We make small unmanned aircraft and sell them through dealers to survey, forestry and search crews.
They ask for a small electric fixed-wing reconnaissance drone that two people can carry, fly and recover away from any airfield.

1. It carries a stabilised daylight camera. The view must stay level through 40° of bank each way, and reach from 20° below the horizon ahead to straight down.
2. The camera space must accept units of up to 300 g, exchanged by a dealer with hand tools.
3. One hour in the air on a charge, at about 65 km/h, in winds up to 10 m/s.
4. Take-off mass no more than 2.8 kg.
5. It travels in one piece in a case 900 × 500 mm inside.
6. It launches from our present elastic kit: two lines, each ending in a ring of 3 mm wire and pulling up to 60 N.
7. It comes down on rough ground without a runway, touching at no more than 5 m/s in still air. The camera must not take the landing.
8. Control and live video to 10 km in line of sight.
9. It flies in light rain and is put down on wet grass.
10. A handler must be able to make the propulsion dead by hand, whatever the software is doing.
11. Dealers replace the parts that wear or break, and the electronics, with hand tools.
12. We expect 100 aircraft a year. Works cost should stay under €2,500 each, with no more than €15,000 in tooling.

We have a machine shop, an assembly room and a paint booth. Our regular suppliers cover composite lay-up, plastic and rubber moulding, sheet forming, castings, industrial printing, laser cutting and circuit boards.

The designer's answer:

**What the case and the landing leave me**

The case fixes the layout. A tailed aeroplane 500 mm long leaves about 200 mm for the wing's chord. At 12% thickness that is 24 mm, too thin for lithium cells of 21 mm with their wrapping, pads and two skins, so it also needs a fuselage, a boom and a tail, all of which can break. A flying wing puts the whole length to use. I take 806 mm between the fins, with a chord of 362 mm at the root and 233 mm at the tip: 0.24 m². At 2.8 kg and a lift coefficient of 0.74, it stalls at √(2 × 27.5 / (1.225 × 0.24 × 0.74)) = 16 m/s.

That rules out sliding in on the belly, since the limit is 5 m/s. I use a parachute. With 1.1 m² of open canopy and a drag coefficient of 2, 2.8 kg sinks at √(2 × 27.5 / (1.225 × 2 × 1.1)) = 4.5 m/s.

A hatch on top would set the aircraft down on its camera. I put the hatch in the belly, so the aircraft hangs and lands on its back, with camera and fins upward. Three things follow. The antenna stands on a rubber mast that bends over. The propeller must stop level, so a Hall sensor in the motor mount finds one of two magnets in the spinner plate. And the packs press upward: stopped in 20 mm from 4.5 m/s they see 506 m/s², or 157 N for each 310 g pack. Webs on the tray's deck pass that to the upper skin.

**Balance without a tail**

The mean chord is 302 mm. I estimate the neutral point at 24% of it and aim the balance at 20%, which leaves 12 mm. A pusher propeller would keep the nose clear, but moving the 117 g motor some 330 mm aft shifts the balance of a 2.5 kg aircraft by 15 mm, more than the whole margin. The motor goes in the nose. Its mount, the spinner plate and the blade yoke are stainless steel, because weight is useful there. Two 12 mm steel plates ahead of the packs, about 75 g each, do the rest.

The camera sits 130 mm left of the centreline, and the radios and autopilot lie in the right wing against it.

**Power**

At a lift-to-drag ratio of 8, drag is 24.5 / 8 = 3.1 N, or 55 W at 18 m/s. With 60% for the propeller, 85% for motor and controller, and 12 W of electronics, I need about 120 W. Two four-cell packs of 5 Ah hold 144 Wh: 72 minutes to empty, 61 with 15% held back.

Cruise asks about 0.11 N m of the shaft at 8,000 rpm. The 35 mm outrunner is rated at 0.22 N m and drives a 267 mm folding propeller directly. Its own bearings carry the shaft, and a slit collet grips it. The spinner plate's rim stops the blades' fold at 27°, which keeps their tips about 11 mm ahead of the wing.

**Sheet, plywood and powder**

The skins decide the tooling bill. Injection moulds for faces 600 mm wide would take more than the €15,000, and hand lay-up costs hours on every wing. I form both skins from 1 mm ASA in hollow tools, so the outside is the accurate face, and rout the edges. They stop short of the leading edge, 16 mm above and 6 mm below, so neither wraps round the nose. Separate guards close it.

Spars and wing ribs are laser-cut birch plywood, and the keel is glass-epoxy laminate, milled in your shop; keel and ribs tab into the main spar. At 5 g and 2.8 kg, each half wing lifts 69 N at about 187 mm: 12.8 N m on a 3 mm spar 32 mm deep, or about 25 MPa beside its 10 mm lead hole. Bays, servo frames, covers, guards, tip panels and cowl are sintered PA12, which needs no tools and takes posts, ledges and curved flanges in one piece. Elevons are 0.5 mm ABS, bent hot and bonded on laminate ribs, to keep the tail light.

**Steering, looking and letting go**

At 33 m/s the dynamic pressure is 667 Pa. Even if all of it pressed on one elevon of 343 × 37 mm at half chord, the hinge would need 667 × 0.0127 × 0.0185 = 0.16 N m. The servo is rated at 0.45 N m. Arm and horn are both 13 mm, so the ratio is one. Holes reamed 0.03 mm over tube and pins add up to 0.12 mm of play, half a degree at the elevon.

The camera has two direct-drive motors, because gear play would show in the picture. With 100 g rolling 4 mm off its axis, roll needs 4 mN m plus about 2 to accelerate; the motor gives 40. Tilt needs about 2 of its 20. The stops stand at 48° each way in roll, and at 17° and 108° down in tilt, 3° beyond the working range. The wing flies about 9° nose-up at 65 km/h (a lift coefficient of 0.51 at 0.055 per degree), so the view needs 29° to 99°; a range that ended at 95° would miss straight down by 4°. At 105° the lens looks through the window 28.5 × tan 15° = 8 mm aft of the tilt axis, and the clear opening runs 23 mm aft. Four rubber bobbins carry the gimbal on its belly plate, and the whole unit leaves with that plate after four screws.

The latch is a micro servo with a steel bolt under the hatch's hook. At 21 m/s, suction on the hatch is about 4 N, and I estimate another 1.3 N from the springs. With friction of 0.3 at 11.5 mm that is under 20 mN m, against 200. The springs throw the hatch open, the air folds it back on to two skids, and the canopy leaves it rearward.

The opening pull at 21 m/s is 0.61 × 21² × 2.2 = 592 N, so I design for 600. One bridle leg holds a steel eye in the motor mount, and the other goes round the main spar. The mount bears aft on a shoulder in the cowl, and a 4 mm keel joins cowl and spar. The pull acts 29 mm below the keel's middle and slopes 11° down. Where the keel deepens, 142 mm behind the eye, that is 588 × 0.029 + 118 × 0.142 = 33.8 N m. On 4 × 26² / 6 = 451 mm³ it makes 75 MPa, more than plywood stands alone, so the keel is glass-epoxy laminate, which stands over 300 MPa. At the spar it has only its glue and a tab 8 mm high, and there the bonded tray and upper skin still have to help. The eye also depends on being tight. If its 7.4 mm shoulder lifted, the 4.2 mm neck would see 600 × 6.3 / 7.3 = 520 MPa at its first thread, so the eye is 17-4PH stainless steel, hardened to yield above 1,000 MPa.

The launch pegs stand 310 mm out, so the lines pass well outside the propeller. Two pulls of 60 N, averaging half, bring 2.8 kg to 17 m/s in about 7 m.

**Wiring, building and repair**

Leads run along the spar's front face and through holes that pass their plugs. Two hoses join the pitot-static probe to the air-data module. The video sender sits on a flush aluminium plate of 10 cm²; 2.5 W at about 110 W/m²K warms it by 22 K. The modem stands on nylon, which its antenna sends through. Both, and the motor controller, satellite receiver and air-data module, are held by thin double-sided tape, heat-conducting under the sender. A dealer slits it with a thread; glue would keep them in the wing. A landing pulls hardest at the modem: 0.022 × 506 = 11 N on 216 mm², or 0.05 MPa.

A sealed switch on top holds the gate of an arming transistor, so it cuts propeller, elevons and gimbal without the processor. After a landing the aircraft lies on that switch, so a second one, in series with it, sits in a screwed cover in the belly, 120 mm right of the centreline and well behind the propeller. The parachute latch is fed ahead of that transistor and stays live.

The plywood frame, already carrying battery tray, cowl and tip panels, is bonded into the lower skin in a jig. The other bays, the guards and the cross-wing leads follow, then the upper skin closes the wing. After that, the elevon servos, boards, radios, camera and packs go in through screwed covers, and the motor from the front.

**Against the brief**

1. View: met by calculation. Roll has its stops at 48°, for 40° of bank, and tilt works from 20° to 105°, where 65 km/h asks for 29° to 99°.
2. Camera units: the bay and its four screws are laid out for 300 g; to be tested. Such a unit is about 120 g heavier than mine and moves the balance 6 mm to the left, which elevon trim must hold.
3. One hour: to be tested, and tight. With the heaviest camera the same sum leaves 59 minutes above the 15% reserve, so drag or reserve must come down. Headway into 10 m/s of wind is 8 m/s.
4. Mass: 2.5 kg by calculation, or about 2.6 kg with the heaviest camera, against 2.8 kg. That leaves 7%, so the first aircraft has to be weighed with its glue and paint.
5. Case: met, at 814 mm over the fin screws' heads and 424 mm long, inside 900 × 500 mm.
6. Launch rings: met. The neck is 4 mm thick, with 3.8 mm free for the 3 mm wire. A pull of 60 N, 2.3 mm out, puts 60 × 2.3 / 6.3 = 22 MPa on steel that yields above 200, and about 10 MPa on a nylon seat that stands over 40.
7. Landing: 4.5 m/s by calculation. Sink rate, opening pull and landing attitude are to be tested.
8. Range: to be tested.
9. Rain: to be tested. The avionics hatch has a gasket, but cooling air enters the nose. Wet grass is open too, because the cowl's gills lie on it after a landing. How motor controller and power board stay dry has to be worked out.
10. Hand cut-off: met while the arming transistor is sound. Of the two switches, one on top and one in the belly, one faces up whichever way the aircraft lies. A transistor that fails shorted would leave the propeller live, so a second one in series has to be worked out.
11. Repair: missed in part. Blades, fins, servos, boards, motor and camera come out with hand tools. So do the taped modules: motor controller, satellite receiver, air-data module, modem and video sender. The airspeed probe is bonded into the leading-edge guard, and its static nipple keeps it from being drawn out forward. A broken spar is not a dealer's job, because the wing is bonded shut. Nor is a broken cowl, guard or tip panel, each bonded to it.
12. Cost: not costed. Suppliers' quotes have to show works cost against €2,500 and tooling against €15,000. Formed skins, laser-cut plywood and sintered parts serve it.

The weak spot I accept is the dead weight in the nose. The 4% stability margin stays open, because the neutral point is an estimate: it must be measured before release, and the nose plates made heavier if it lies further forward. Not acceptable, because people may stand below, are a keel joint at the spar that no pull test has proved yet, and a single latch servo for the parachute.

**Next**

The model below doesn't have 2 and 3 yet, nor the second arming transistor and the rain protection for motor controller and power board. All of these hold up its release, and so do 1, the measurement of the neutral point and your answer to 4.

1. Pull-test keel and eye at 900 N, one and a half times the design pull, bonded into a wing, because of the keel's joint at the spar.
2. Give the parachute hatch a second release that works without the latch servo; its room and feed have to be worked out.
3. Make the airspeed probe exchangeable; a fitting that lets it out forward, and a way to its two hoses, have to be worked out.
4. A question for you: may a dealer exchange the whole wing when its spar, or a part bonded to it, breaks?

design.py (build123d, millimetres) builds the pieces and their assembly, and ends with product, the parts list, where each made piece names the folder of its shop programs. Its other words: bodies: what moves as one, the first standing still; joins: how the copies of a body hold; joints: a tree, each at 0 in the pose drawn; stops: copies that meet at the end of a range; loops: pins that close a linkage; springs: their two ends; cables: drawn only; order: each copy with the way it comes from, and how far; show: about six seconds of the product at work; yearly: how many are made in a year; spec: the ratings, loads, sizes and flows of such a product; drives: what moves each axis; tools: tool points with their payload; balances: it walks, flies, swims or balances. Part 1 of 4:

FILE: design.py
"""X runs along the span (the left wing is +x), y aft from the spinner's tip, z up from the chord plane."""
import functools
import math

from build123d import *


# ---- Wing
SPAN = 810
FIN_T, FIN_DEPTH = 2, 73
HALF = SPAN / 2 - FIN_T
APEX, SWEEP = 51, 0.32                          # leading edge: y on the centreline, and its run aft for each mm of span
HINGE_Y, HINGE_TOP, HINGE_LOW = 376, 2, -7.3
HINGE_Z, HINGE_R = (HINGE_TOP + HINGE_LOW) / 2, (HINGE_TOP - HINGE_LOW) / 2
TRAIL_Y, TRAIL_Z, TRAIL_T = 413, 0.3, 1.2
CROWN = (58, 32)                                # fullness of the upper surface at root and tip
BELLY = (46, 24)                                # fullness of the lower surface at root and tip
TIP_ROWS = [(365, 0, 1), (374, 0.5, 0.99), (382, 2, 0.96), (389, 5.5, 0.9), (394.5, 12, 0.82), (399, 23, 0.72), (HALF, 46, 0.6)]  # x, setback, thickness
TIP_LIFT, TIP_ROOM_END = 6, (402, 42, 0.62)
TIP_SEAM = [(303, 152), (285, 210), (278, 290)]
TIP_LAP, TIP_RIB_X = 7, 340
SKIN = 1.0
SKIN_END = 372.5
GLUE, SEAM, WALL, THIN_WALL, LEAD_IN = 0.08, 0.3, 1.2, 0.8, 0.3
INSIDE, LEDGE = SKIN + GLUE, 2.3                # depths under the surface of what is bonded in, and of its inner face
GUARD_X, GUARD_LOW, GUARD_TOP, GUARD_STEP, GUARD_ROUND = (43, 365), 6, 16, 3, (3, 7)
TONGUE_END, TONGUE_LOW, TONGUE_TOP = 284, 11, 23
FIN_SCREWS = [(298, 1.5), (358, -1)]
PEG_X, PEG_BACK, PEG_SEAT, PEG_BOSS = 310, 11, -4.5, (4.7, 3.2, -3.5, -7.2)   # a cone blends each peg into the tip panel: radii and heights
PEG_PROFILE = [(1.7, -6), (2, -5.7), (2, 6.5), (3, 7.5), (3, 8.5)]     # the neck takes a launching ring of 3 mm wire
PITOT_X, PITOT_Z, PITOT_Y, PITOT_D, PITOT_L = -288, 1.5, 116, 3, 46
STATIC_AT, STATIC_TEE, STATIC_RAKE, NIPPLE_L = 7, 42, 50, 7             # static holes, and the nipples for both hoses
MAST_AT, MAST_H, MAST_SUNK, MAST_FOOT = (60, 97), 13, 1.6, 14         # rubber, so that it bends over in a landing
MAST_SPIGOT, MAST_BORE, ANTENNA_STEM = 6.2, 3.6, 3.8                  # the bore passes the antenna's plug, and grips and seals its stem

# ---- Spars and ribs
PLY = 3
SPAR_Y, SPAR_END, TENON_END, TENON_Z = 225, 274, 320, (-5, 8)
REAR_SPAR_Y = 367.5
NOSE_RIB_X, INNER_RIB_X, OUTER_RIB_X = 197, 150, 256
TAB_Z = (-2, 6)
SPAR_WAYS, WAY_SIZE = [(9, 2), (90, 3), (-141, 5), (-96, 5)], (10, 6)           # they pass a servo lead with its plug
SPAR_WINDOWS, WINDOW_Z = (50, 70, 116, 175, 228), 4
BUSH_HOLE, SLING_X = 7, 32                      # the bridle's rear leg passes round the spar through two bushes
KEEL_T, KEEL_LOW = 4, -10.9                     # the keel carries the nose, and the parachute's opening shock, to the spar
KEEL_WAYS = [(189.5, 202.5, -1, 13), (207, 221, -3, 12)]              # the first passes the left pack's XT30 plug, the second the motor feed's two plugs

# ---- Elevons and their links
ELEVON_X = (42.5, 385.5)
ELEVON_THROW, RIGHT_TRIM = 20, 8
LUG_X, TIP_LUG_X, LUG_R, LUG_T = 196.7, 290, 2.6, 2                   # the lug stands beside the horn and takes the rod's push
WIRE_D, WIRE_WALL, WIRE_HOLE, LINK_HOLE, WIRE_X = 2, 0.2, 2.2, 2.03, (34, 402.5)  # hinge tube, its sintered and its reamed holes
ELEVON_SKIN, RIB_CHORD, HORN_CHORD = 0.5, 26, 16                      # a thin sheet on ribs keeps the tail light
LINK_X, LEVER, RAKE, LAMINATE = 199, 13, 12, 1.5
ELEVON_RIBS = (ELEVON_X[0], LUG_X - 1.6 - LAMINATE, TIP_LUG_X + 1.6, ELEVON_X[1] - LAMINATE)
SERVO_Y, SERVO_FACE, SERVO_LUGS = 288, 3.5, [(18, -26), (18, 12)]   # lug holes from the output
SERVO_BAY, SERVO_PLUG = (188, 244, 252, 310), (193.3, 270, 2.5)
SERVO_COVER_SCREWS = [(194, 257.7), (238.3, 257.7), (207.6, 304.3)]
CLEVIS_L, ROD_GAP, ROD_D, ROD_THREAD = 15, 8, 1.8, 10
ROD_L = HINGE_Y - SERVO_Y - 2 * ROD_GAP
FAIRING_Y, FAIRING_W, FAIRING_Z = (267, 281, 366), 9.2, -19.9

# ---- Nose and propeller
THRUST_Z, PROP_ANGLE, PROP_D = -1, 21, 267
COWL_END = 104
NACELLE = [(39.2, 22.4, 21.4, -23.4, 0), (46, 23.2, 22.2, -23.9, 0.8), (54, 23.8, 22.8, -23.8, 6.5), (62, 24.2, 23.2, -23.4, 14),
           (72, 24.5, 23.3, -22.6, 16.5), (83, 24.5, 23, -21.4, 16), (94, 23.5, 22, -17.6, 14), (103, 22, 20, -12.9, 10)]  # y, half width, top, bottom, strake
NACELLE_ROOM = [(44, 20.3, 19.3, -21.3, 0), (52, 22, 20.5, -21.9, 0), (64, 22.5, 21.2, -21.6, 0), (82, 22.6, 21.3, -19.9, 0),
                (93, 21.5, 19.5, -15.9, 0), (102, 19, 17, -10.5, 0)]
INLET, INLET_Z = [(24.5, 46), (34, 46), (34, 62), (26, 70), (18, 70), (18, 52), (24.5, 52)], (-6.5, 5.5)   # cooling air enters at both strakes
GILLS, GILL_Y, GILL_W = (-10.5, -3.5, 3.5, 10.5), (68, 84), 4.5       # and leaves the motor's room on top
FIREWALL_Y, LEAD_GUARD_X, LEAD_GUARD_Y = 86.5, 18.8, 63               # a grille keeps the phase leads off the motor's bell
TUNNEL_Z, TUNNEL_MOUTH = (-8.5, 7), [(16, 50.5), (21.5, 50.5), (26.5, 58)]   # behind it a way of 7 x 15.5 passes the motor's plug
COAX_AT, COAX_HOLE = (90.5, 16), 4.5                                  # the antenna's lead crosses over the keel, by a hole that passes its plugs
COAX_JOINT, COAX_PLUG_D, COAX_JOINT_L = (22, 91.5, 11.3), 3.5, 14     # the antenna is unplugged here, through the battery hatch
MOTOR_Y, MOTOR_D, MOTOR_L, SHAFT_D = 48.5, 35, 36, 5                  # 3536 outrunner
MOTOR_HOLES = [(0, 9.5), (0, -9.5), (12.5, 0), (-12.5, 0)]            # 19 x 25 motor cross
MOUNT_D, MOUNT_T, MOUNT_BORE, MOUNT_SINK = 42, 9, 10, 6.72
MOUNT_VENTS = [(sx * 8.5, sy * 8.5) for sx in (1, -1) for sy in (1, -1)]
COWL_SCREWS, COWL_PAD_R, MOUNT_TAP = (30, 150), 23.3, (6.5, 5.5)      # drilled and tapped depths
ANCHOR_ANGLE, ANCHOR_FLAT, ANCHOR_TAP = 270, 20.6, (6.9, 6.1)         # the bridle's front leg is spliced through a closed eye on the mount
ANCHOR_THREAD, ANCHOR_STUD, ANCHOR_RELIEF = (5, 0.5), 5.3, (4.2, 1.1)
ANCHOR_D, ANCHOR_SHOULDER, ANCHOR_L, ANCHOR_ROUND, ANCHOR_FLATS = 7.4, 2.4, 9, 2.5, 4
ANCHOR_EYE, ANCHOR_HOLE = 5.2, 3                                      # the eye bears the cord at whatever angle its shoulder seats
PLATE_Y, PLATE_D, PLATE_T, PLATE_RIM, PLATE_RECESS = 38, 44, 8, 5.9, (26, 3)   # the rim stops a folding blade 11 mm ahead of the wing
PARK_R, PARK_ANGLE, PARK_HOLE = 18, -20, 4.1                          # a magnet faces the sensor when the blades lie level, inside the wing's thickness
PARK_MAGNET, PARK_SENSOR = (4, 2), (4, 7)
CAP_D, CAP_H, CAP_TIP, CAP_BORE, CAP_DEPTH, CAP_FLOOR = 38, 29.4, 6.4, 35, 18, 16
YOKE_L, YOKE_W, YOKE_T, YOKE_FLOOR, YOKE_CORNER = 44, 14, 7, 13, 2.5
CAP_NOTCHES = [(YOKE_W / 2 + 0.2, 11.5), (YOKE_W / 2 + 2.6, 6.5)]     # half width and depth, for the yoke and for its screws' heads and nuts
PIVOT_R, ROOT_W, ROOT_T, FORK_W = 18, 8, 6.4, 8.1                     # 8 mm blade root on a 3 mm shoulder screw
PIVOT_D, PIVOT_HOLE, PIVOT_HEAD, PIVOT_THREAD = 3, 3.03, (5, 2), 4
COLLET_Y, COLLET_L, COLLET_D, COLLET_CONE, COLLET_BORE, COLLET_SLIT = 37, 24, 8, 8, 9.5, (0.6, 9)
BLADE_PITCH = 178
BLADE = [(28, -3.6, 3.6, 5.6), (34, -4.6, 5.2, 5.0), (42, -8.6, 8.0, 3.9), (52, -10.2, 11.2, 3.3), (66, -9.2, 12.9, 2.9), (82, -7.2, 12.6, 2.4),
         (100, -4.9, 11.4, 1.9), (116, -3.4, 9.2, 1.5), (127, -2.8, 6.2, 1.2), (PROP_D / 2, -1.6, 1.8, 0.8)]  # radius, trailing and leading edge, thickness
STOP_R, STOP_Y = PLATE_D / 2 - PIVOT_R, PLATE_T - PLATE_RIM + YOKE_T / 2
FOLD = math.degrees(math.atan2(STOP_Y, STOP_R) - math.asin(ROOT_T / 2 / math.hypot(STOP_R, STOP_Y)))

# ---- Battery bay
BAY_X, BATTERY_Y = 84, (COWL_END + 0.2, 213)
BATTERY_SCREWS, HATCH_TONGUE_X = [(50, 207), (-50, 207)], 32
BLISTER = {-12: [(12, 96), (30, 120), (81, 120), (81, 201)], -17.4: [(8, 130), (24, 132), (76, 132), (76, 197)]}  # half plans of the hatch's flat belly, by height
OUTLET_X, OUTLET_W = (-64, -18, 18, 64), 20                           # the bay's air leaves by the blister's rear face
PACK, PACK_BOARD, PACK_X, PACK_Y = (73, 87, 22.4), (50, 4.5, 15), 43, 138     # four 21700 cells, and their protection board
DECK_Z, DECK_Y, PAD, PAD_PITCH = 15.2, (114, 186), (66, 9, 2), 34
STRAP_W, STRAP_TAIL, BAR_W, BAR_Z, STRAP_SLOT = 20, 48, 7, (14.6, 17), 3      # each strap hangs over two bars, with the deck open between them for a finger
PACK_FRONT, PACK_REAR, PACK_Z = PACK_Y - PACK[1] / 2, PACK_Y + PACK[1] / 2, DECK_Z - PAD[2] - PACK[2]
TRAY_X, TRAY_FRONT, HATCH_RIBS = 82, 106.5, (-72, -12, 12, 72)
DRIVER, DRIVER_AT, DRIVER_SOCKET_X = (38, 17, 6), (61.5, 196.5, DECK_Z), -1   # the motor controller
MOTOR_PLUG, DRIVER_SIGNALS, SOCKET_DEPTH = (5.2, 11.6, 9), {"park": -15, "throttle": -8.5}, 4.5   # MR30
BULLETS, BULLET_GRIP = {"plus": (7.5, 4), "minus": (15.5, 3.5)}, (5.5, 7)     # place and pin of the feed's plugs; their two sizes key them
WEIGHT_X, WEIGHT_BACK, WEIGHT_Z, WEIGHT_T = (27, 81), 10.5, -4.9, 12  # they bring the centre of gravity to 20% of the mean chord; the neutral point of wing and fins lies at 24%
BOARD_T, BOARD_CORNER, POWER_HOLE_D, PILOT_HOLE_D = 1.6, 2, 2.4, 3.2
POWER_SIZE, POWER_AT = (76, 35), (-42, 205.5, 15.1)
POWER_HOLES = [(-34, 0.5), (-2.5, 13), (15.5, -0.5)]
XT60, XT60_PIN, XT60_GRIP, XT60_AT = (8.2, 15.6, 16), 3.6, 10, (35, 197)      # one for each pack, pointing out of the hatch; the chamfered end, aft, is minus
XT30, XT30_PIN, XT30_GRIP = (5.2, 10.2, 10.7), 2.5, 6                         # the left pack's socket reaches the board by this plug
POWER_SOCKETS = {"battery": (-XT60_AT[0] - POWER_AT[0], POWER_AT[1] - XT60_AT[1], 90), "left pack": (15.5, 9.5, 90),
                 "link": (-22, 13.3, 0), "gimbal": (-12.5, 5.3, 0), "video": (-23.5, 5.3, 0), "switch": (-24, -10, 0)}
POWER_LEADS = {"motor plus": (33.5, -8), "motor minus": (33.5, -14)}          # two tails, soldered in on the bench

# ---- Avionics and radio bays
AVIONICS_BAY, AVIONICS_OPENING = (-193, -93, 141, 220), (-181, -105, 148, 215)
GASKET_W, GASKET_T, GASKET_SQUEEZE = 3, 1.0, 0.5                      # 1.5 mm foam tape
RIM_GAP, RIM_SIDE, RIM_FRONT = (0.9, 0.5), (1.6, 6), (1.6, 8.5)       # a rim keeps the hatch down on its gasket between the screws: widths and depths
RIM_REAR = (6, 5)                                                     # flat, so that the servo leads pass under it
AVIONICS_SCREWS = [(x, y) for x in (-185.3, -100.7) for y in (153, 210)]
PILOT_SIZE, PILOT_AT, PILOT_PITCH, POST_Z = (48, 62), (-131, 181.5), 30.5, -7.3  # 30.5 mm autopilot square
PILOT_HOLES = [(sx * PILOT_PITCH / 2, sy * PILOT_PITCH / 2) for sx in (1, -1) for sy in (1, -1)]
PILOT_SOCKETS = {"right servo": (-15, 27, 0), "latch": (-5, 26, 0), "left servo": (5, 27, 0), "throttle": (15, 27, 0), "link": (20, 0, 90),
                 "receiver": (-20, 5, 270), "airspeed": (-20, -6, 270), "switch": (-14, -26.5, 0), "modem": (0, -26.5, 0), "gimbal": (14, -26.5, 0)}
SHELF_X, SHELF_Z, SHELF_FRONT, AIRSPEED_Y, RECEIVER_Y = -169, 1.2, 169, 178, 202
SWITCH_AT, SWITCH_THREAD, SWITCH_L, SWITCH_HEAD, SWITCH_BUTTON = (SHELF_X, 161, 15.3), (12, 0.75), 17, (15, 1.2), (10, 2.1)   # sealed 12 mm panel switch
SEAL_T, SEAL_SQUEEZE, SWITCH_NUT = 1, 0.2, (14, 2)
DISH_D, DISH_SLOPE, DISH_T = 17, 20, 1.5                              # the button stands in a dish: a gloved finger reaches it, the ground does not
DISH_Z = SWITCH_AT[2] - SEAL_T + SEAL_SQUEEZE
CUTOFF_BAY, CUTOFF_AT = (-138, -102, 240, 276), (-120, 258, -7.3)     # a second switch, in the belly, which faces up after a landing
CUTOFF_SCREWS, CUTOFF_FLOOR = [(-132.5, 245.5), (-107.5, 270.5)], CUTOFF_AT[2] + SEAL_T - SEAL_SQUEEZE
RADIO_BAY, RADIO_BACK, RADIO_Z = (-288, -278, -212, 191), 15, -6      # outer edge at front and rear, inner edge, rear edge
MODEM, MODEM_AT, MODEM_PLUG, SENDER, SENDER_AT = (26, 38, 7), (-228, 167), (-224, 156), (22, 22, 7), (-256, 170)
HEAT_T, HEAT_LEDGE = 1.5, 2                                           # the sender's base lies on a plate that is flush in the cover, and gives its 2.5 W to the airstream
HEAT_PLAN = [(13.5, -21.5), (13.5, 13.5), (-9, 13.5), (-14, 8.5), (-21.5, 8.5), (-26.5, -8.5)]   # from the sender's middle
HEAT_FLUSH = [(-246, 155), (-246, 179), (-276, 164)]                  # where the flat plate meets the wing's surface
RADIO_SCREWS = [(-217.5, 141.5), (-272.5, 185.5)]
DAMPER_D, DAMPER_L = 8, 8

# ---- Parachute bay
CHUTE_Y, CHUTE_SEAM = (228.7, 324.3), 0.8
CHUTE_HINGE_Y, HINGE_PROUD, BARREL_R, CHUTE_OPEN = 321, 1.1, 2.4, 172          # the pins lie just outside the skin; the hatch folds back to 6 mm under a fully lowered elevon
KNUCKLES, BAY_KNUCKLES = [(0, 38), (68.3, 76)], [(38.3, 44), (76.3, 83.6)]
CHUTE_PIN_X, CHUTE_PIN_L, BRIDLE_X = 33.5, 50, -20
CANOPY_X, CANOPY_Y, CANOPY_NOTCH, CANOPY_SLOPE = 80, (235.5, 309.5), (-17, 28, 257.5), 8
FENCE_T, FENCE_DEPTH = 1.6, 11                                                # fences keep the cloth off the bay's walls, and carry the springs' push to the beam
FENCE_X = CANOPY_X + 0.2 + FENCE_T / 2
BEAM_Y, BEAM_TOP, BEAM_WEB, BEAM_ROOM_END = (230.1, 235, 280), -4, 2, 262     # a hollow wedge holds the hatch's front corners shut, and leads the canopy over the hook
LATCH_NOTCH, POWDER_HOLES = (-9, 13.5, 254.5), (30, 72)
SKID_Y, SKID_T, SKID_BEARS = (340, 365), 3, (291, 281)                        # two skids stop the open hatch under its fences; the stretch of the hatch that lies on them
LIFTERS, LIFTER_W, LIFTER_TIP, LIFTER_DEPTH, LIFTER_NIP = (-72, -24, 24, 72), 7, 266, (2, 3.6), 0.3   # the hatch's fingers lie lightly on the packed cloth and carry it out
SPRING_X, SPRING_WIRE, SPRING_R, SPRING_COILS, SPRING_PITCH, SPRING_LEGS, SPRING_RISE = 56.2, 0.8, 1.95, 19, 0.95, (11, 11), 30
LATCH_Y, LATCH_Z, LATCH_LUGS, LATCH_PLUG = 244, -3.5, (-8.5, 19.5), (3.5, 231.6, 2)
LATCH_DISC, BOLT_L, BOLT_W, BOLT_T, BOLT_HOLES = (12, 3), 11.5, 7, 1.5, [(0, 3.8), (0, -3.8)]

# ---- Camera unit
CAMERA_AT = (130, 148, -11.5)
POD_R, POD_HALF, BAND_HALF, POD_AFT, POD_RIM = 28.5, 28, 15.5, 37, 17.5
WINDOW_T, WINDOW_W, WINDOW_RISE, WINDOW_AFT = 1, 30, 15, 26
CAMERA_BAY = (90, 170, 226.5)
CAMERA_SCREWS = [(107, 101.5), (153, 116), (95.5, 220), (164.5, 220)]
COLLAR_R, COLLAR_Y, BULKHEAD_T = 31, (38.5, 65), 2
WELL_HALF, SHOULDER_GAP, SHOULDER_Z = 33.2, 0.5, 12                       # the gimbal's weight leans the bulkhead's shoulders on two ledges of the well
REST_W, REST_PROFILE = 3.5, [(0, 0), (0, -4), (-2, -10), (-3.5, -10), (-3.5, 0)]   # each ledge has a ramp that leads its shoulder in
ROLL_D, ROLL_L, ROLL_Y, ROLL_BOLTS = 28, 15, 36, 8                        # gimbal motors and all inside the shell
TILT_D, TILT_L, TILT_BOLTS, TILT_POSE = 22, 10, 6.5, 45
ROLL_STOP, ROLL_LUG, TILT_STOPS, STOP_PIN_R, STOP_SLOT = 48, (5, 25, 43), (17, 108), 7.2, 2.4   # stops 3 degrees beyond the working ranges
FRAME_T, FRAME_HUB, FRAME_ARM, DAMPER_PITCH = 4, 24, 9, 28
DAMPERS = [(sx * DAMPER_PITCH / 2, sy * DAMPER_PITCH / 2) for sx in (1, -1) for sy in (1, -1)]
FORK_T, FORK_BEND, FORK_X, FORK_ARM = 2, 2, (-21, 23), 20
EAR_X, EAR_Z, EAR_W, EAR_L, EAR_HOLE, EAR_RELIEF = 17.5, -19, 8, 11, 7.5, 10
CRADLE_X, CRADLE_IN, CRADLE_Y, CRADLE_H, CRADLE_BACK, CRADLE_R = (-17, 11), (-14, 9), (-10, 17), 20, 2, 2.6
SENSOR_X, BEARING_SEAT, PIN_HOLE = -2.5, 7.03, 2.98                         # a bonded 683 bearing, and pressed 3 mm pins
SENSOR_HOLES = [(SENSOR_X + sx * 6, sz * 6) for sx in (1, -1) for sz in (1, -1)]
CONTROLLER_Z, CONTROLLER_HOLES = 15.5, (-22, 22)
GYRO, GYRO_AT = (12, 12, 2.5), (SENSOR_X, 3, 11)                            # the gyro rides on the camera itself

ADD, CUT, KEEP = Mode.ADD, Mode.SUBTRACT, Mode.INTERSECT
BASE = (Align.CENTER, Align.CENTER, Align.MIN)
X, Y, Z = Vector(1, 0, 0), Vector(0, 1, 0), Vector(0, 0, 1)
HANDS = (1, -1)


# ---------------------------------------------------------------- Outlines and plain features

def polar(r, degrees):
    return r * math.cos(math.radians(degrees)), r * math.sin(math.radians(degrees))


def plan(points, radius=0):
    face = Face(Wire.make_polygon([(x, y, 0) for x, y in points]))
    return face.fillet_2d(radius, face.vertices()) if radius else face


def oblong(x0, x1, y0, y1, radius=0):
    return plan([(x0, y0), (x1, y0), (x1, y1), (x0, y1)], radius)


def grown(face, by):
    return Face(face.outer_wire().offset_2d(by))


def prism(face, z0=-60, z1=60):
    return Solid.extrude(face.moved(Location((0, 0, z0))), Z * (z1 - z0))


def pad(face, z0=-60, z1=60, mode=ADD):
    extrude(face.moved(Location((0, 0, z0))), z1 - z0, dir=Z, mode=mode)


def block(x0, x1, y0, y1, z0, z1, mode=ADD):
    with Locations(((x0 + x1) / 2, (y0 + y1) / 2, (z0 + z1) / 2)):
        Box(abs(x1 - x0), abs(y1 - y0), abs(z1 - z0), mode=mode)


def rod(start, along, d, length, mode=ADD):
    with Locations(Plane(start, z_dir=along)):
        Cylinder(d / 2, length, align=BASE, mode=mode)


def bore(start, along, d, length):
    """A hole with a lead-in at its mouth."""
    with Locations(Plane(start, z_dir=along)):
        Cylinder(d / 2, length, align=BASE, mode=CUT)
        Cone(d / 2 + LEAD_IN, d / 2 - LEAD_IN, 2 * LEAD_IN, align=BASE, mode=CUT)


def turned(points, mode=ADD):
    """Revolves a profile of (radius, z) corners about Z."""
    revolve(Face(Wire.make_polygon([(r, 0, z) for r, z in points])), Axis.Z, mode=mode)


def brick(x0, x1, y0, y1, z0, z1):
    return prism(oblong(x0, x1, y0, y1), z0, z1)


def peg(start, along, d, length):
    return Solid.make_cylinder(d / 2, length, Plane(start, z_dir=along))


def handed(part):
    """The right wing's piece from the left wing's."""
    return mirror(part, Plane.YZ)


# ---------------------------------------------------------------- The wing's surface

def lead(x):
    return APEX + SWEEP * abs(x)


def contour(x, u, side, inset=0, setback=0, full=1):
    """A point of the reflexed section, upper (side 1) or lower (-1); u squared is its share of the way from nose to hinge."""
    root, tip = CROWN if side > 0 else BELLY
    depth, nose = root + (tip - root) * abs(x) / HALF, lead(x) + setback

    def point(u):
        s = u * u
        camber = 1 + 0.8 * s - 1.3 * s * s if side > 0 else 1 - 0.75 * s
        half = side * (depth * u * (1 - s) * camber + HINGE_R * s)
        return Vector(x, nose + (HINGE_Y - nose) * s, HINGE_Z * s + full * half + (1 - full) * TIP_LIFT * 4 * s * (1 - s))

    way = (point(u + 1e-4) - point(u - 1e-4)).normalized()
    return point(u) + Vector(0, way.Z, -way.Y) * side * inset


def surface(x, y, side, inset=0):
    """Height of the upper or lower surface, or of the layer that lies inset under it."""
    low, high = 0.02, 1.05
    for _ in range(30):
        u = (low + high) / 2
        low, high = (u, high) if contour(x, u, side, inset).Y < y else (low, u)
    return contour(x, u, side, inset).Z


def curve(x, side, inset, start, *tip):
    steps = [start + (1 - start) * k / 14 for k in range(15)]
    return Edge.make_spline([contour(x, u, side, inset, *tip) for u in steps], parameters=steps)


def closed(first, second, *corners):
    """Two curves from nose to tail, joined at the nose and, by way of the corners, at the tail."""
    tail = [first @ 1, *corners, second @ 1]
    nose = [Edge.make_line(second @ 0, first @ 0)] if (first @ 0 - second @ 0).length > 1e-6 else []
    return Wire([first, *(Edge.make_line(a, b) for a, b in zip(tail, tail[1:])), second, *nose])


def section(x, inset, *tip):
    trail = [] if inset else [Vector(x, TRAIL_Y, TRAIL_Z + side * TRAIL_T / 2) for side in (1, -1)]
    return closed(*(curve(x, side, inset, 0.12 if inset else 0, *tip) for side in (1, -1)), *trail)


STATIONS = (-GUARD_X[1] - 1, 0, GUARD_X[1] + 1)


@functools.cache
def wing(inset):
    return Solid.make_loft([section(x, inset) for x in STATIONS], ruled=True)


@functools.cache
def layer(outer, inner, side):
    return Solid.make_loft([closed(curve(x, side, outer, 0.12), curve(x, side, inner, 0.12)) for x in STATIONS], ruled=True)


@functools.cache
def beyond(inset, side):
    """All that lies further in than that layer of one surface."""
    def outline(x):
        edge = curve(x, side, inset, 0.12)
        return closed(edge, Edge.make_line(*(Vector(x, (edge @ end).Y, -side * 50) for end in (0, 1))))
    return Solid.make_loft([outline(x) for x in STATIONS], ruled=True)


def nose_zone(x0, x1, low, top, step=GUARD_STEP, radii=(0, 0)):
    """The strip along the leading edge: low wide underneath, top wide above, with its outer end rounded."""
    def strip(back, radius):
        outline = plan([(x, lead(x) + dy) for x, dy in ((x0, -15), (x1, -15), (x1, back), (x0, back))])
        return outline.fillet_2d(radius, [outline.vertices().sort_by(Axis.Y)[-1]]) if radius else outline
    return (prism(strip(low, radii[0]), -30, 30) + prism(strip(top, radii[1]), step, 30)).solid()


def outboard(shift, hand=1, aft=430):
    """The plan of a tip panel, from its seam moved outward by shift."""
    arc = [Vector(hand * (x + shift), y) for x, y in TIP_SEAM]
    corners = [arc[2], Vector(arc[2].X, aft), Vector(hand * 420, aft), Vector(hand * 420, 120), Vector(arc[0].X, 120), arc[0]]
    return Face(Wire([Edge.make_three_point_arc(*arc), *(Edge.make_line(a, b) for a, b in zip(corners, corners[1:]))]))


def swept_plan(x0, x1, back, y1, radius):
    return plan([(x0, lead(x0) + back), (x1, lead(x1) + back), (x1, y1), (x0, y1)], radius)


def battery_plan():
    return oblong(-BAY_X, BAY_X, *BATTERY_Y, 4)


def chute_plan():
    return oblong(-BAY_X, BAY_X, *CHUTE_Y, 2)


def radio_plan():
    tip, corner, inner, rear = RADIO_BAY
    return plan([*((x, lead(x) + RADIO_BACK) for x in (tip, inner)), (inner, rear), (corner, rear)], 4)


def camera_plan():
    return swept_plan(*CAMERA_BAY[:2], -10, CAMERA_BAY[2], 4)


def skid_plan(hand, play=0):
    half = SKID_T / 2 + play
    return oblong(hand * FENCE_X - half, hand * FENCE_X + half, SKID_Y[0] - play, SKID_Y[1] + play, half - 0.05)


def skin_plan(side):
    back, root = (GUARD_TOP if side > 0 else GUARD_LOW) + GLUE, GUARD_X[0] + GLUE
    with BuildSketch() as outline:
        add(plan([(0, lead(0) + back), (310, lead(310) + back), (310, SKIN_END), (-310, SKIN_END), (-310, lead(310) + back)]))
        add([outboard(-GLUE, hand) for hand in (1, -1)], mode=CUT)
        if side > 0:
            add([oblong(-root, root, 0, COWL_END + GLUE, 4), oblong(*AVIONICS_BAY, 5)], mode=CUT)
            with Locations(MAST_AT):
                Circle(MAST_SPIGOT / 2 + 0.1, mode=CUT)
        else:
            servo = oblong(*SERVO_BAY, 4)
            add([oblong(-root, root, 0, COWL_END + 10), battery_plan(), chute_plan(), camera_plan(), radio_plan(), oblong(*CUTOFF_BAY, 4), servo, servo.mirror(Plane.YZ)], mode=CUT)
            add([skid_plan(hand, 0.15) for hand in HANDS], mode=CUT)
    return outline.face()


def skin(side):
    with BuildPart() as part:
        add(layer(0, SKIN, side))
        pad(skin_plan(side), mode=KEEP)
    return part.part


def make_upper_skin():
    return skin(1)


def make_lower_skin():
    return skin(-1)


# ---------------------------------------------------------------- Covers and their seats

def panel(outline, side, seam=SEAM):
    """A flush cover for an opening in a skin."""
    add(layer(0, SKIN, side))
    pad(grown(outline, -seam), mode=KEEP)


def well(rim, opening, side):
    """A flange inside one skin, and a wall round its opening that reaches the other skin."""
    add(wing(INSIDE))
    pad(rim, mode=KEEP)
    pad(opening, mode=CUT)
    add(beyond(LEDGE, side) - prism(grown(opening, WALL)), mode=CUT)


def head_level(x, y, side):
    return side * min(side * surface(x + dx, y + dy, side) for dx, dy in (polar(2.3, a) for a in range(0, 360, 90)))


def seat_level(x, y, side):
    return head_level(x, y, side) - side * 2.8


def screw_bosses(spots, side):
    for x, y in spots:
        add(beyond(SKIN / 2, side) & peg((x, y, seat_level(x, y, side)), Z * side, 6.6, 10))
        with Locations(Plane((x, y, head_level(x, y, side)), z_dir=Z * side)):
            CounterSinkHole(1.2, 2.25, 4, 90)


def screw_posts(spots, side):
    for x, y in spots:
        seat = Vector(x, y, seat_level(x, y, side))
        add(beyond(INSIDE + 0.3, side) & peg(seat - Z * side * 5, Z * side, 9.4, 14))
        rod(seat, Z * side, 7.2, 10, CUT)
        bore(seat, -Z * side, 3, 5.5)                                         # M2 heat-set insert


def stiffeners(side, *strips):
    for strip in strips:
        add(layer(SKIN / 2, 2.6, side) & prism(oblong(*strip)))


# ---------------------------------------------------------------- Airframe

@functools.cache
def make_left_tip_panel():
    joint = TIP_SEAM[2][0]
    room_rows = [(joint - 15, 0, 1), *TIP_ROWS[:-1], TIP_ROOM_END]
    solid = [nose_zone(280, GUARD_X[1] + WALL, GUARD_LOW + WALL, GUARD_TOP + WALL, GUARD_STEP - WALL),
             brick(260, TENON_END + 2, SPAR_Y - WALL, SPAR_Y + PLY + WALL, -30, 30),
             brick(TIP_RIB_X, TIP_RIB_X + 1, 150, 380, -30, 30).cut(*(peg((TIP_RIB_X - 1, y, z), X, d, 3) for y, z, d in ((200, 2, 11), (226, 2, 13), (254, 2, 13), (282, 1, 12), (310, 0, 9), (336, -1, 6)))),
             peg((PEG_X, lead(PEG_X) + PEG_BACK, -20), Z, 10, 23),
             *(peg((HALF, y, z), -X, 7, 8.5) for y, z in FIN_SCREWS)]
    with BuildPart() as part:
        loft([Face(section(x, 0)) for x in (joint - 15, TIP_ROWS[0][0])], ruled=True)
        loft([Face(section(x, 0, *tip)) for x, *tip in TIP_ROWS])
        pad(outboard(0), mode=KEEP)
        add(wing(INSIDE) & prism(outboard(-TIP_LAP, aft=REAR_SPAR_Y - 0.2)).cut(prism(outboard(1.5))))
        room = Solid.make_loft([section(x, THIN_WALL + 0.05 + (1 - full) * 0.9, back, full) for x, back, full in room_rows], ruled=True)
        add((room & prism(outboard(2.5, aft=369))).cut(*solid), mode=CUT)
        add((wing(LEDGE) & prism(outboard(-10, aft=365)).cut(prism(outboard(3.5)))).cut(*solid), mode=CUT)
        foot, crest, high, low = PEG_BOSS
        with Locations((PEG_X, lead(PEG_X) + PEG_BACK, low)):
            Cone(crest, foot, high - low, align=BASE)
        add(nose_zone(280, GUARD_X[1] + GLUE, GUARD_LOW + GLUE, GUARD_TOP + GLUE, GUARD_STEP - GLUE, [r + GLUE for r in GUARD_ROUND]), mode=CUT)
        block(260, TENON_END + 0.3, SPAR_Y - GLUE, SPAR_Y + PLY + GLUE, TENON_Z[0] - GLUE, TENON_Z[1] + GLUE, CUT)
        block(260, ELEVON_X[1] + 0.8, SKIN_END, 420, -20, 20, CUT)
        rod((260, HINGE_Y, HINGE_Z), X, 2 * HINGE_R + 1.3, ELEVON_X[1] + 0.8 - 260, CUT)
        block(TIP_LUG_X - 1, TIP_LUG_X + 1, 369.5, HINGE_Y, HINGE_Z - LUG_R + 0.2, HINGE_Z + LUG_R - 0.2)
        rod((TIP_LUG_X - 1, HINGE_Y, HINGE_Z), X, 2 * LUG_R, 2)
        rod((HALF, HINGE_Y, HINGE_Z), -X, WIRE_HOLE, HALF - 280, CUT)
        block(HALF - 5, HALF, HINGE_Y - 4, HINGE_Y + 4, HINGE_Z - 1.3, HINGE_Z + 1.3, CUT)   # pliers draw the hinge tube out here, under the fin
        rod((PEG_X, lead(PEG_X) + PEG_BACK, PEG_SEAT - PEG_PROFILE[0][1] + GLUE), -Z, 4.1, 12, CUT)
        for y, z in FIN_SCREWS:
            bore((HALF, y, z), -X, 3.5, 6)                                    # M2.5 heat-set insert
    return part.part


def make_right_tip_panel():
    return handed(make_left_tip_panel())


@functools.cache
def make_left_guard():
    root = GUARD_X[0] + GLUE
    with BuildPart() as part:
        add(wing(0))
        add(nose_zone(root, GUARD_X[1], GUARD_LOW, GUARD_TOP, radii=GUARD_ROUND), mode=KEEP)
        add(wing(INSIDE) & nose_zone(root, TONGUE_END, TONGUE_LOW, TONGUE_TOP))
        add(wing(LEDGE) & brick(0, TONGUE_END - WALL, 0, 300, -40, 40), mode=CUT)
    return part.part


def make_right_guard():
    plain = handed(make_left_guard())
    with BuildPart() as part:
        add(plain)
        with Locations(Plane((PITOT_X, lead(PITOT_X) + 4, PITOT_Z), z_dir=-Y)):
            Cone(3.2, 2.5, 13, align=BASE)
        rod((PITOT_X, PITOT_Y, PITOT_Z), Y, PITOT_D + 0.1, PITOT_L + 10, CUT)
    return part.part


def nacelle_section(y, half, top, bottom, strake):
    middle, angles = (top + bottom) / 2, [k * 15 + 90 for k in range(24)]
    points = [Vector((half + strake * c ** 6) * c, y, middle + (top - middle) * s) for c, s in (polar(1, a) for a in angles)]
    return Face(Wire([Edge.make_spline(points, periodic=True, parameters=list(range(25)))]))


def radial(degrees, r):
    x, z = polar(r, degrees)
    return Vector(x, MOTOR_Y - MOUNT_T / 2, THRUST_Z + z), Vector(x, 0, z).normalized()


def make_nose_cowl():
    half, cheek, (low, high) = GUARD_X[0], KEEL_T / 2 + GLUE, INLET_Z
    guard, behind, (floor, roof), (jx, jy, jz) = LEAD_GUARD_X + WALL, FIREWALL_Y + WALL, TUNNEL_Z, COAX_JOINT
    solid = [brick(-30, 30, MOTOR_Y, MOTOR_Y + 2, -30, 30),                     # the mount's shoulder
             brick(GLUE - WEIGHT_X[0], WEIGHT_X[0] - GLUE, FIREWALL_Y, behind, -30, 30),
             brick(-cheek - WALL, cheek + WALL, FIREWALL_Y, COWL_END - 0.5, -30, 30),   # the keel's fork
             brick(jx, jx + COAX_JOINT_L / 2, jy - 2.7, jy + 2.7, jz, 30),       # saddle for the antenna's socket
             *(brick(hand * WEIGHT_X[0], hand * (half - 0.5), 50, PACK_FRONT - 1, -30, WEIGHT_Z - GLUE) for hand in HANDS)]
    with BuildPart() as part:
        add(wing(0))
        add(prism(oblong(-half, half, 0, COWL_END, 4), 0, 60) + brick(-half, half, 0, COWL_END, -60, 0), mode=KEEP)
        tongue = lead(half + 6) + TONGUE_TOP + 0.5
        add(wing(INSIDE) & brick(-half - 6, half + 6, tongue, COWL_END - 0.5, -60, 60) + brick(-half - 6, half + 6, tongue, DECK_Y[0] - 1, DECK_Z + 0.5, 60))
        loft([nacelle_section(*row) for row in NACELLE])
        for angle in COWL_SCREWS:
            rod(*radial(angle, MOUNT_D / 2), 6.2, COWL_PAD_R - MOUNT_D / 2)
        add(wing(LEDGE).cut(*solid), mode=CUT)
        add(Solid.make_loft([nacelle_section(*row).outer_wire() for row in NACELLE_ROOM]).cut(*solid), mode=CUT)
        bore((0, NACELLE[0][0], THRUST_Z), Y, MOUNT_D + 0.2, MOTOR_Y - NACELLE[0][0])
        rod((0, MOTOR_Y, THRUST_Z), Y, MOTOR_D + 3, 2, CUT)
        block(15, 20.5, MOTOR_Y, MOTOR_Y + 2, floor - 1.5, roof, CUT)
        for angle, d in (*((angle, 2.9) for angle in COWL_SCREWS), (ANCHOR_ANGLE, ANCHOR_D + 0.3)):
            rod(*radial(angle, 19), d, 8, CUT)
        for angle in COWL_SCREWS:
            rod(*radial(angle, COWL_PAD_R), 5.2, 2, CUT)
        block(-cheek, cheek, behind, COWL_END, KEEL_LOW - GLUE, DECK_Z, CUT)
        rod((-5, *COAX_AT), X, COAX_HOLE, 10, CUT)
        rod(COAX_JOINT, X, COAX_PLUG_D + 0.1, COAX_JOINT_L, CUT)
        for hand in HANDS:
            duct = Solid.extrude(Plane.XZ.offset(-40) * oblong(*sorted((hand * 10, hand * INLET[1][0])), low, high, 4.5), Y * 40)
            add(duct & prism(plan([(hand * x, y) for x, y in INLET])), mode=CUT)
            shelf = [(x, lead(x) + TONGUE_LOW + 1.5) for x in (half - 2, WEIGHT_X[1] - 8)] + [(x, PACK_FRONT - 1) for x in (WEIGHT_X[1] - 8, half - 2)]
            pad(plan([(hand * x, y) for x, y in shelf]), WEIGHT_Z - GLUE - THIN_WALL, WEIGHT_Z - GLUE)
        side = WEIGHT_X[0] - GLUE
        block(LEAD_GUARD_X, side - 1, LEAD_GUARD_Y, behind, floor - WALL, roof + WALL)
        pad(plan([*TUNNEL_MOUTH, (side, LEAD_GUARD_Y + 3), (side, behind), (guard, behind), (guard, LEAD_GUARD_Y), (TUNNEL_MOUTH[0][0], LEAD_GUARD_Y)]), floor, roof, CUT)
        for y in range(3):
            block(LEAD_GUARD_X, guard, LEAD_GUARD_Y + 2 + 5.5 * y, LEAD_GUARD_Y + 6 + 5.5 * y, floor, roof, CUT)
        for x in GILLS:
            pad(oblong(x - GILL_W / 2, x + GILL_W / 2, *GILL_Y, 2), 12, 30, CUT)
    return part.part


def make_tail_block():
    half = ELEVON_X[0] - 0.8
    with BuildPart() as part:
        add(wing(0))
        block(-half, half, SKIN_END + GLUE, 420, -20, 20, KEEP)
        block(-half, half, REAR_SPAR_Y + PLY + GLUE, SKIN_END + 1, HINGE_LOW + 1.15, HINGE_TOP - 0.9)
        with BuildSketch(Plane.YZ):
            Polygon((370, -5.2), (374, -5.2), (376, -6.3), (405, -0.85), (405, 0.2), (376, 1.05), (374, 0.15), (370, 0.15), align=None)
        extrude(amount=half - WALL, both=True, mode=CUT)
        for hand in (1, -1):
            add(wing(0) & brick(hand * (WIRE_X[0] - 2), hand * (half - 0.5), HINGE_Y - 2.5, HINGE_Y + 2.5, -20, 20))
            bore((hand * half, HINGE_Y, HINGE_Z), -X * hand, WIRE_HOLE, half - WIRE_X[0] + 0.5)
    return part.part


def room_between(xs, ys, side):
    """How far a flat part may reach toward a skin over these places."""
    return side * min(side * surface(x, y, side, INSIDE) for x in xs for y in ys)


def make_main_spar():
    stations, faces = [SPAR_END * k / 5 for k in range(6)], (SPAR_Y, SPAR_Y + PLY)
    top, low = ([(x, room_between([x], faces, side)) for x in stations] for side in (1, -1))
    with BuildPart() as part:
        with BuildSketch():
            with BuildLine():
                Spline(top)
                Polyline(top[-1], (SPAR_END, TENON_Z[1]), (TENON_END, TENON_Z[1]), (TENON_END, TENON_Z[0]), (SPAR_END, TENON_Z[0]), low[-1])
                Spline(low[::-1])
                Line(low[0], top[0])
            make_face()
            with Locations(*((x + PLY / 2, sum(TAB_Z) / 2) for x in (NOSE_RIB_X, INNER_RIB_X, OUTER_RIB_X))):
                Rectangle(PLY + 0.15, TAB_Z[1] - TAB_Z[0] + 0.15, mode=CUT)
            with Locations(*((x, WINDOW_Z) for x in SPAR_WINDOWS)):
                Circle(6, mode=CUT)
            with Locations((SLING_X, WINDOW_Z)):
                Circle(BUSH_HOLE / 2, mode=CUT)
            mirror(about=Plane.YZ)
            with Locations(*SPAR_WAYS):
                SlotOverall(*WAY_SIZE, rotation=90, mode=CUT)
            with Locations((0, sum(TAB_Z) / 2)):
                Rectangle(KEEL_T + 0.15, TAB_Z[1] - TAB_Z[0] + 0.15, mode=CUT)
        extrude(amount=PLY)
    return part.part


def make_keel():
    front, step, rear, under = FIREWALL_Y + WALL + GLUE, DECK_Y[1] + 0.3, SPAR_Y - GLUE, DECK_Z - GLUE
    top = [(y, room_between((KEEL_T / 2,), [y], 1)) for y in (rear, (step + rear) / 2, step)]
    with BuildPart() as part:
        with BuildSketch():
            with BuildLine():
                Polyline(top[2], (step, under), (front + 7, under), (front, under - 4), (front, KEEL_LOW + 1), (front + 1, KEEL_LOW), (rear, KEEL_LOW), top[0])
                ThreePointArc(*top)
            make_face()
            add(oblong(SPAR_Y - 1, SPAR_Y + PLY, *TAB_Z))
            add([oblong(*way, 3) for way in KEEL_WAYS], mode=CUT)
            with Locations((step, under + 1), (rear, TAB_Z[0] - 1), (rear, TAB_Z[1] + 1)):   # way for the cutter in the inside corners
                Circle(1.1, mode=CUT)
        extrude(amount=KEEL_T)
    return part.part


def make_rear_spar():
    half, faces = TIP_SEAM[2][0] - GLUE, (REAR_SPAR_Y, REAR_SPAR_Y + PLY)
    with BuildPart() as part:
        with BuildSketch():
            add(oblong(-half, half, *(room_between((0, half), faces, side) for side in (-1, 1))))
            with Locations((LUG_X, HINGE_Z), (-LUG_X, HINGE_Z)):
                Rectangle(LUG_T + 0.15, 3.35, mode=CUT)
        extrude(amount=PLY)
    return part.part


def rib(x, y0, y1, tab_y, holes):
    stations = [y0 + (y1 - y0) * k / 8 for k in range(9)]
    top, low = ([(y, room_between((x, x + PLY), [y], side)) for y in stations] for side in (1, -1))
    with BuildPart() as part:
        with BuildSketch():
            with BuildLine():
                Spline(top)
                Line(top[-1], low[-1])
                Spline(low[::-1])
                Line(low[0], top[0])
            make_face()
            add(oblong(*tab_y, *TAB_Z))
            for y, z, d in holes:
                with Locations((y, z)):
                    Circle(d / 2, mode=CUT)
        extrude(amount=PLY)
    return part.part


def make_nose_rib():
    return rib(NOSE_RIB_X, lead(NOSE_RIB_X + PLY) + TONGUE_TOP + 0.5, SPAR_Y - GLUE, (SPAR_Y - 1, SPAR_Y + PLY), [(160, 3, 14), (182, 4, 17), (206, 4, 17)])


def make_inner_rib():
    return rib(INNER_RIB_X, SPAR_Y + PLY + GLUE, REAR_SPAR_Y - GLUE, (SPAR_Y, SPAR_Y + PLY + 1), [(244, 3, 17), (267, 2, 15), (289, 1, 12), (310, 0, 9)])


def make_outer_rib():
    return rib(OUTER_RIB_X, SPAR_Y + PLY + GLUE, REAR_SPAR_Y - GLUE, (SPAR_Y, SPAR_Y + PLY + 1), [(244, 3, 15), (267, 2, 14), (289, 1, 11), (310, 0, 8)])


def make_fin():
    with BuildPart() as part:
        with BuildSketch() as outline:
            Polygon((268, -2.5), (313, -3.2), (396, -FIN_DEPTH), (424, -FIN_DEPTH), (TRAIL_Y + 1.5, 1.5), (HINGE_Y, 2), (300, 7.2), (268, 7.2), align=None)
            fillet(outline.vertices().filter_by(lambda v: v.X < 270 or v.Y < -50), 4)
            with Locations(*FIN_SCREWS):
                Circle(1.45, mode=CUT)
        extrude(amount=FIN_T)
    return part.part


def make_nose_weight():
    (x0, x1), rear = WEIGHT_X, PACK_FRONT - 1
    with BuildPart() as part:
        pad(plan([*((x, lead(x) + WEIGHT_BACK) for x in WEIGHT_X), (x1, rear), (x0, rear)], 1.5), 0, WEIGHT_T)
    return part.part


def make_launch_peg():
    with BuildPart() as part:
        turned([(0, PEG_PROFILE[0][1]), *PEG_PROFILE, (0, PEG_PROFILE[-1][1])])
    return part.part


STATIC_WAY = Vector(*polar(1, 90 - STATIC_RAKE))


def make_pitot_tube():
    with BuildPart() as part:
        turned([(0, 0), (0.9, 0), (PITOT_D / 2, 2), (PITOT_D / 2, PITOT_L), (1, PITOT_L), (1, PITOT_L + NIPPLE_L), (0, PITOT_L + NIPPLE_L)])
        rod((0, 0, STATIC_TEE), (STATIC_WAY.X, 0, STATIC_WAY.Y), 2, NIPPLE_L + 2)
        rod((0, 0, 0), Z, 1, PITOT_L + NIPPLE_L, CUT)
        for angle in range(0, 360, 90):
            rod((*polar(0.9, angle), STATIC_AT), (*polar(1, angle), 0), 0.6, 1, CUT)
    return part.part


def make_antenna_mast():
    x, y = MAST_AT
    foot = surface(x, y, 1)
    with BuildPart() as part:
        with Locations((x, y, foot - 3)):
            Cone(4.8, 2.9, MAST_H + 3, align=BASE)
        add(beyond(-1, 1) & peg((x, y, foot - 5), Z, MAST_FOOT, 10))
        add(beyond(-GLUE, 1), mode=CUT)
        rod((x, y, foot - MAST_SUNK), Z, MAST_SPIGOT, 4)
        rod((x, y, foot - MAST_SUNK), Z, MAST_BORE, MAST_H + MAST_SUNK, CUT)
    return part.part


# ---------------------------------------------------------------- Elevons

ELEVON_L = math.hypot(TRAIL_Y - HINGE_Y, TRAIL_Z - HINGE_Z)
ELEVON_AXIS = math.degrees(math.atan2(TRAIL_Z - HINGE_Z, TRAIL_Y - HINGE_Y))
ELEVON_TAPER = math.degrees(math.asin((HINGE_R - TRAIL_T / 2) / ELEVON_L))
ELEVON_FLANK = ELEVON_L * math.cos(math.radians(ELEVON_TAPER))
LUG_NOTCH = (3, LUG_R + 0.8)                     # width, and reach behind the hinge

def elevon_section(wall):
    """Round nose about the hinge, and straight flanks to the trailing edge."""
    nose, tip = HINGE_R - wall, Vector(*polar(ELEVON_L, ELEVON_AXIS))
    (a, b), (d, c) = ([Vector(*polar(nose, turn)), tip + Vector(*polar(TRAIL_T / 2 - wall, turn))] for turn in (ELEVON_AXIS + side * (90 - ELEVON_TAPER) for side in (1, -1)))
    return Face(Wire([Edge.make_line(a, b), Edge.make_line(b, c), Edge.make_line(c, d), Edge.make_three_point_arc(d, Vector(-nose, 0), a)]))


@functools.cache
def make_left_elevon():
    (x0, x1), (wide, reach) = ELEVON_X, LUG_NOTCH
    with BuildPart() as part:
        with BuildSketch(Plane.YZ.offset(x0)):
            add(elevon_section(0))
            add(elevon_section(ELEVON_SKIN), mode=CUT)
            with Locations(Rot(0, 0, ELEVON_AXIS) * Pos(ELEVON_L, 0)):
                Rectangle(1, TRAIL_T - 2 * ELEVON_SKIN, mode=CUT)                # the glue line of the trailing edge
        extrude(amount=x1 - x0)
        for x in (LUG_X, TIP_LUG_X):
            block(x - wide / 2, x + wide / 2, -6, reach, -6, 6, CUT)
        block(LINK_X - LAMINATE / 2 - GLUE, LINK_X + LAMINATE / 2 + GLUE, -6, HORN_CHORD + GLUE, -6, 0, CUT)
    return part.part


def elevon_web(chord):
    return elevon_section(ELEVON_SKIN + GLUE) & oblong(-6, chord, -6, 6)


def make_elevon_rib():
    with BuildPart() as part:
        with BuildSketch():
            add(elevon_web(RIB_CHORD))
            Circle(LINK_HOLE / 2, mode=CUT)
        extrude(amount=LAMINATE)
    return part.part


def make_right_elevon():
    return handed(make_left_elevon())


HORN_PIN = polar(LEVER, RAKE - 90)


def make_horn():
    """One plate holds both the hinge tube and the clevis pin."""
    y, z = HORN_PIN
    with BuildPart() as part:
        with BuildSketch():
            add(elevon_web(HORN_CHORD))
            Polygon((1, 0), (1, -6), (y - 2.2, z + 1.3), (y + 1, z - 2.4), (21, -7), (HORN_CHORD, -4.5), (HORN_CHORD, 0), align=None)
            with Locations(HORN_PIN):
                Circle(2.7)
            with Locations((0, 0), HORN_PIN):
                Circle(LINK_HOLE / 2, mode=CUT)
        extrude(amount=LAMINATE)
    return part.part


def make_hinge_lug():
    shoulder = REAR_SPAR_Y + PLY + GLUE - HINGE_Y
    with BuildPart() as part:
        with BuildSketch():
            Circle(LUG_R)
            add([oblong(shoulder, 0, -LUG_R, LUG_R), oblong(shoulder - 6, 0, -1.6, 1.6)])
            Circle(LINK_HOLE / 2, mode=CUT)
        extrude(amount=LUG_T)
    return part.part


WIRE_L = WIRE_X[1] - WIRE_X[0]


def make_hinge_wire():
    with BuildPart() as part:
        with BuildSketch():
            Circle(WIRE_D / 2)
            Circle(WIRE_D / 2 - WIRE_WALL, mode=CUT)
        extrude(amount=WIRE_L)
    return part.part


def make_pushrod():
    with BuildPart() as part:
        Cylinder(ROD_D / 2, ROD_L, align=BASE)
        for z in (0, ROD_L - ROD_THREAD):
            rod((0, 0, z), Z, 2, ROD_THREAD)
    return part.part


SERVO_SCREWS = [(LINK_X + dx, SERVO_Y + dy) for dx, dy in SERVO_LUGS]


@functools.cache
def make_left_servo_frame():
    x0, x1, y0, y1 = SERVO_BAY
    with BuildPart() as part:
        well(oblong(x0 - 4, x1 + 4, y0 - 4, y1 + 4, 6), oblong(x0 + 3, x1 - 3, y0 + 3, y1 - 3, 3), -1)
        for (x, y), wall_y in zip(SERVO_SCREWS, (y0 + 2.5, y1 - 2.5)):
            rod((x, y, HINGE_Z + 1), Z, 6, 7)
            block(x - 1.5, x + 1.5, y, wall_y, HINGE_Z + 1, HINGE_Z + 8)
            rod((x, y, HINGE_Z + 1), Z, 1.7, 7, CUT)
        screw_posts(SERVO_COVER_SCREWS, -1)
        for y in range(y0 + 16, y1 - 10, 15):
            rod((x1 - 3.5, y, 2), X, 10, 2.5, CUT)
        block(x0 + 1, x0 + 4, SERVO_PLUG[1] - 5, SERVO_PLUG[1] + 5, SERVO_PLUG[2] + 1, SERVO_PLUG[2] + 7, CUT)
    return part.part


def make_right_servo_frame():
    return handed(make_left_servo_frame())


def fairing_section(y, width, bottom):
    return Plane.XZ.offset(-y) * oblong(LINK_X - width / 2, LINK_X + width / 2, bottom, -2, width * 0.38)


@functools.cache
def make_left_servo_cover():
    nose, full, end = FAIRING_Y
    cover = oblong(*SERVO_BAY, 4)
    with BuildPart() as part:
        loft([fairing_section(*row) for row in ((nose, 2.5, -10.8), (nose + 4, 6, -15.2), (nose + 9, 8.4, -18.7), (full, FAIRING_W, FAIRING_Z))])
        extrude(fairing_section(full, FAIRING_W, FAIRING_Z), end - full, dir=Y)
        add(beyond(SKIN / 2, -1), mode=CUT)
        add(beyond(-GLUE, -1) & brick(180, 220, SERVO_BAY[3] - 1, 374, -30, 30), mode=CUT)
        add(layer(0, SKIN, -1) & prism(grown(cover, -SEAM)))
        extrude(fairing_section(full + 0.5, FAIRING_W - 2, FAIRING_Z + 1), end - full, dir=Y, mode=CUT)
        screw_bosses(SERVO_COVER_SCREWS, -1)
    return part.part


def make_right_servo_cover():
    return handed(make_left_servo_cover())


# ---------------------------------------------------------------- Propeller drive

def make_motor_mount():
    r = MOUNT_D / 2
    with BuildPart() as part:
        turned([(MOUNT_BORE / 2, 0), (r - 0.4, 0), (r, 0.4), (r, MOUNT_T), (MOUNT_BORE / 2, MOUNT_T)])
        with Locations((0, 0, MOUNT_T)), Locations(*MOTOR_HOLES):
            CounterSinkHole(1.7, MOUNT_SINK / 2, counter_sink_angle=90)
        with Locations(*MOUNT_VENTS):
            Hole(2.5)
        with Locations(polar(PARK_R, PARK_ANGLE)):
            Hole(PARK_HOLE / 2)
        for angle in COWL_SCREWS:
            for d, depth in zip((2.05, 2.5), MOUNT_TAP):
                rod((*polar(r, angle), MOUNT_T / 2), (*polar(-1, angle), 0), d, depth, CUT)
        block(-10, 10, -30, -ANCHOR_FLAT, 0, MOUNT_T, CUT)
        for d, depth in zip((ANCHOR_THREAD[0] - ANCHOR_THREAD[1], ANCHOR_THREAD[0]), ANCHOR_TAP):
            rod((0, -ANCHOR_FLAT, MOUNT_T / 2), Y, d, depth, CUT)
    return part.part


HUB_BORE = COLLET_D + 0.1
CONE_SLOPE = math.tan(math.radians(COLLET_CONE))
CONE_END = PLATE_T - 1                           # where the cone meets the shank, above the plate's rear face
PLATE_KEY = (30, 1.2, YOKE_W + 0.1)              # diameter and height of the boss, and the slot in it that keys the yoke
PLATE_TOP = PLATE_T + PLATE_KEY[1]
PLATE_PROFILE = [(PLATE_D / 2, 0), (PLATE_D / 2, PLATE_RIM), (CAP_D / 2, PLATE_T - 1), (CAP_BORE / 2 - 0.05, PLATE_T - 1), (CAP_BORE / 2 - 0.05, PLATE_T),
                 (PLATE_KEY[0] / 2, PLATE_T), (PLATE_KEY[0] / 2, PLATE_TOP)]
PLATE_BORE = [(HUB_BORE / 2, PLATE_TOP), (HUB_BORE / 2, CONE_END - (HUB_BORE - COLLET_D) / 2 / CONE_SLOPE),
              (COLLET_D / 2 + (CONE_END - PLATE_RECESS[1]) * CONE_SLOPE, PLATE_RECESS[1]),
              (PLATE_RECESS[0] / 2, PLATE_RECESS[1]), (PLATE_RECESS[0] / 2, 0)]

MAGNETS = [polar(PARK_R, PARK_ANGLE + turn) for turn in (0, 180)]
MAGNET_DEPTH = PARK_MAGNET[1] + 0.1


def make_spinner_plate():
    with BuildPart() as part:
        turned(PLATE_PROFILE + PLATE_BORE)
        block(-30, 30, -PLATE_KEY[2] / 2, PLATE_KEY[2] / 2, PLATE_T, PLATE_TOP, CUT)
        for x, y in MAGNETS:
            rod((x, y, 0), Z, PARK_HOLE, MAGNET_DEPTH, CUT)
    return part.part


COLLET_SHANK = CONE_END - (PLATE_Y - COLLET_Y)
COLLET_RELIEF = (11.4, 13.4, 6.7)                # from, to, diameter
COLLET_TAP = (8, 6)                              # drilled and tapped depths for the spinner's screw


def make_collet():
    r, (low, high, neck) = COLLET_D / 2, COLLET_RELIEF
    with BuildPart() as part:
        turned([(0, 0), (r + COLLET_SHANK * CONE_SLOPE, 0), (r, COLLET_SHANK), (r, low), (neck / 2, low), (neck / 2, high),
                (r, high), (r, COLLET_L - 0.7), (r - 0.7, COLLET_L), (0, COLLET_L)])
        rod((0, 0, 0), Z, SHAFT_D - 0.02, COLLET_BORE, CUT)                   # the jaws close on the 5 mm motor shaft
        rod((0, 0, COLLET_L), -Z, 3, COLLET_TAP[1], CUT)
        rod((0, 0, COLLET_L), -Z, 2.5, COLLET_TAP[0], CUT)
        block(-8, 8, -COLLET_SLIT[0] / 2, COLLET_SLIT[0] / 2, 0, COLLET_SLIT[1], CUT)
    return part.part


def make_blade_yoke():
    with BuildPart() as part:
        with BuildSketch():
            RectangleRounded(YOKE_L, YOKE_W, YOKE_CORNER)
            add([oblong(hand * YOKE_FLOOR, hand * 30, -FORK_W / 2, FORK_W / 2, 1.6) for hand in (1, -1)], mode=CUT)
            Circle(HUB_BORE / 2, mode=CUT)
        extrude(amount=YOKE_T)
        for hand in (1, -1):
            bore((hand * PIVOT_R, -hand * YOKE_W / 2, YOKE_T / 2), Y * hand, PIVOT_HOLE, YOKE_W)
    return part.part
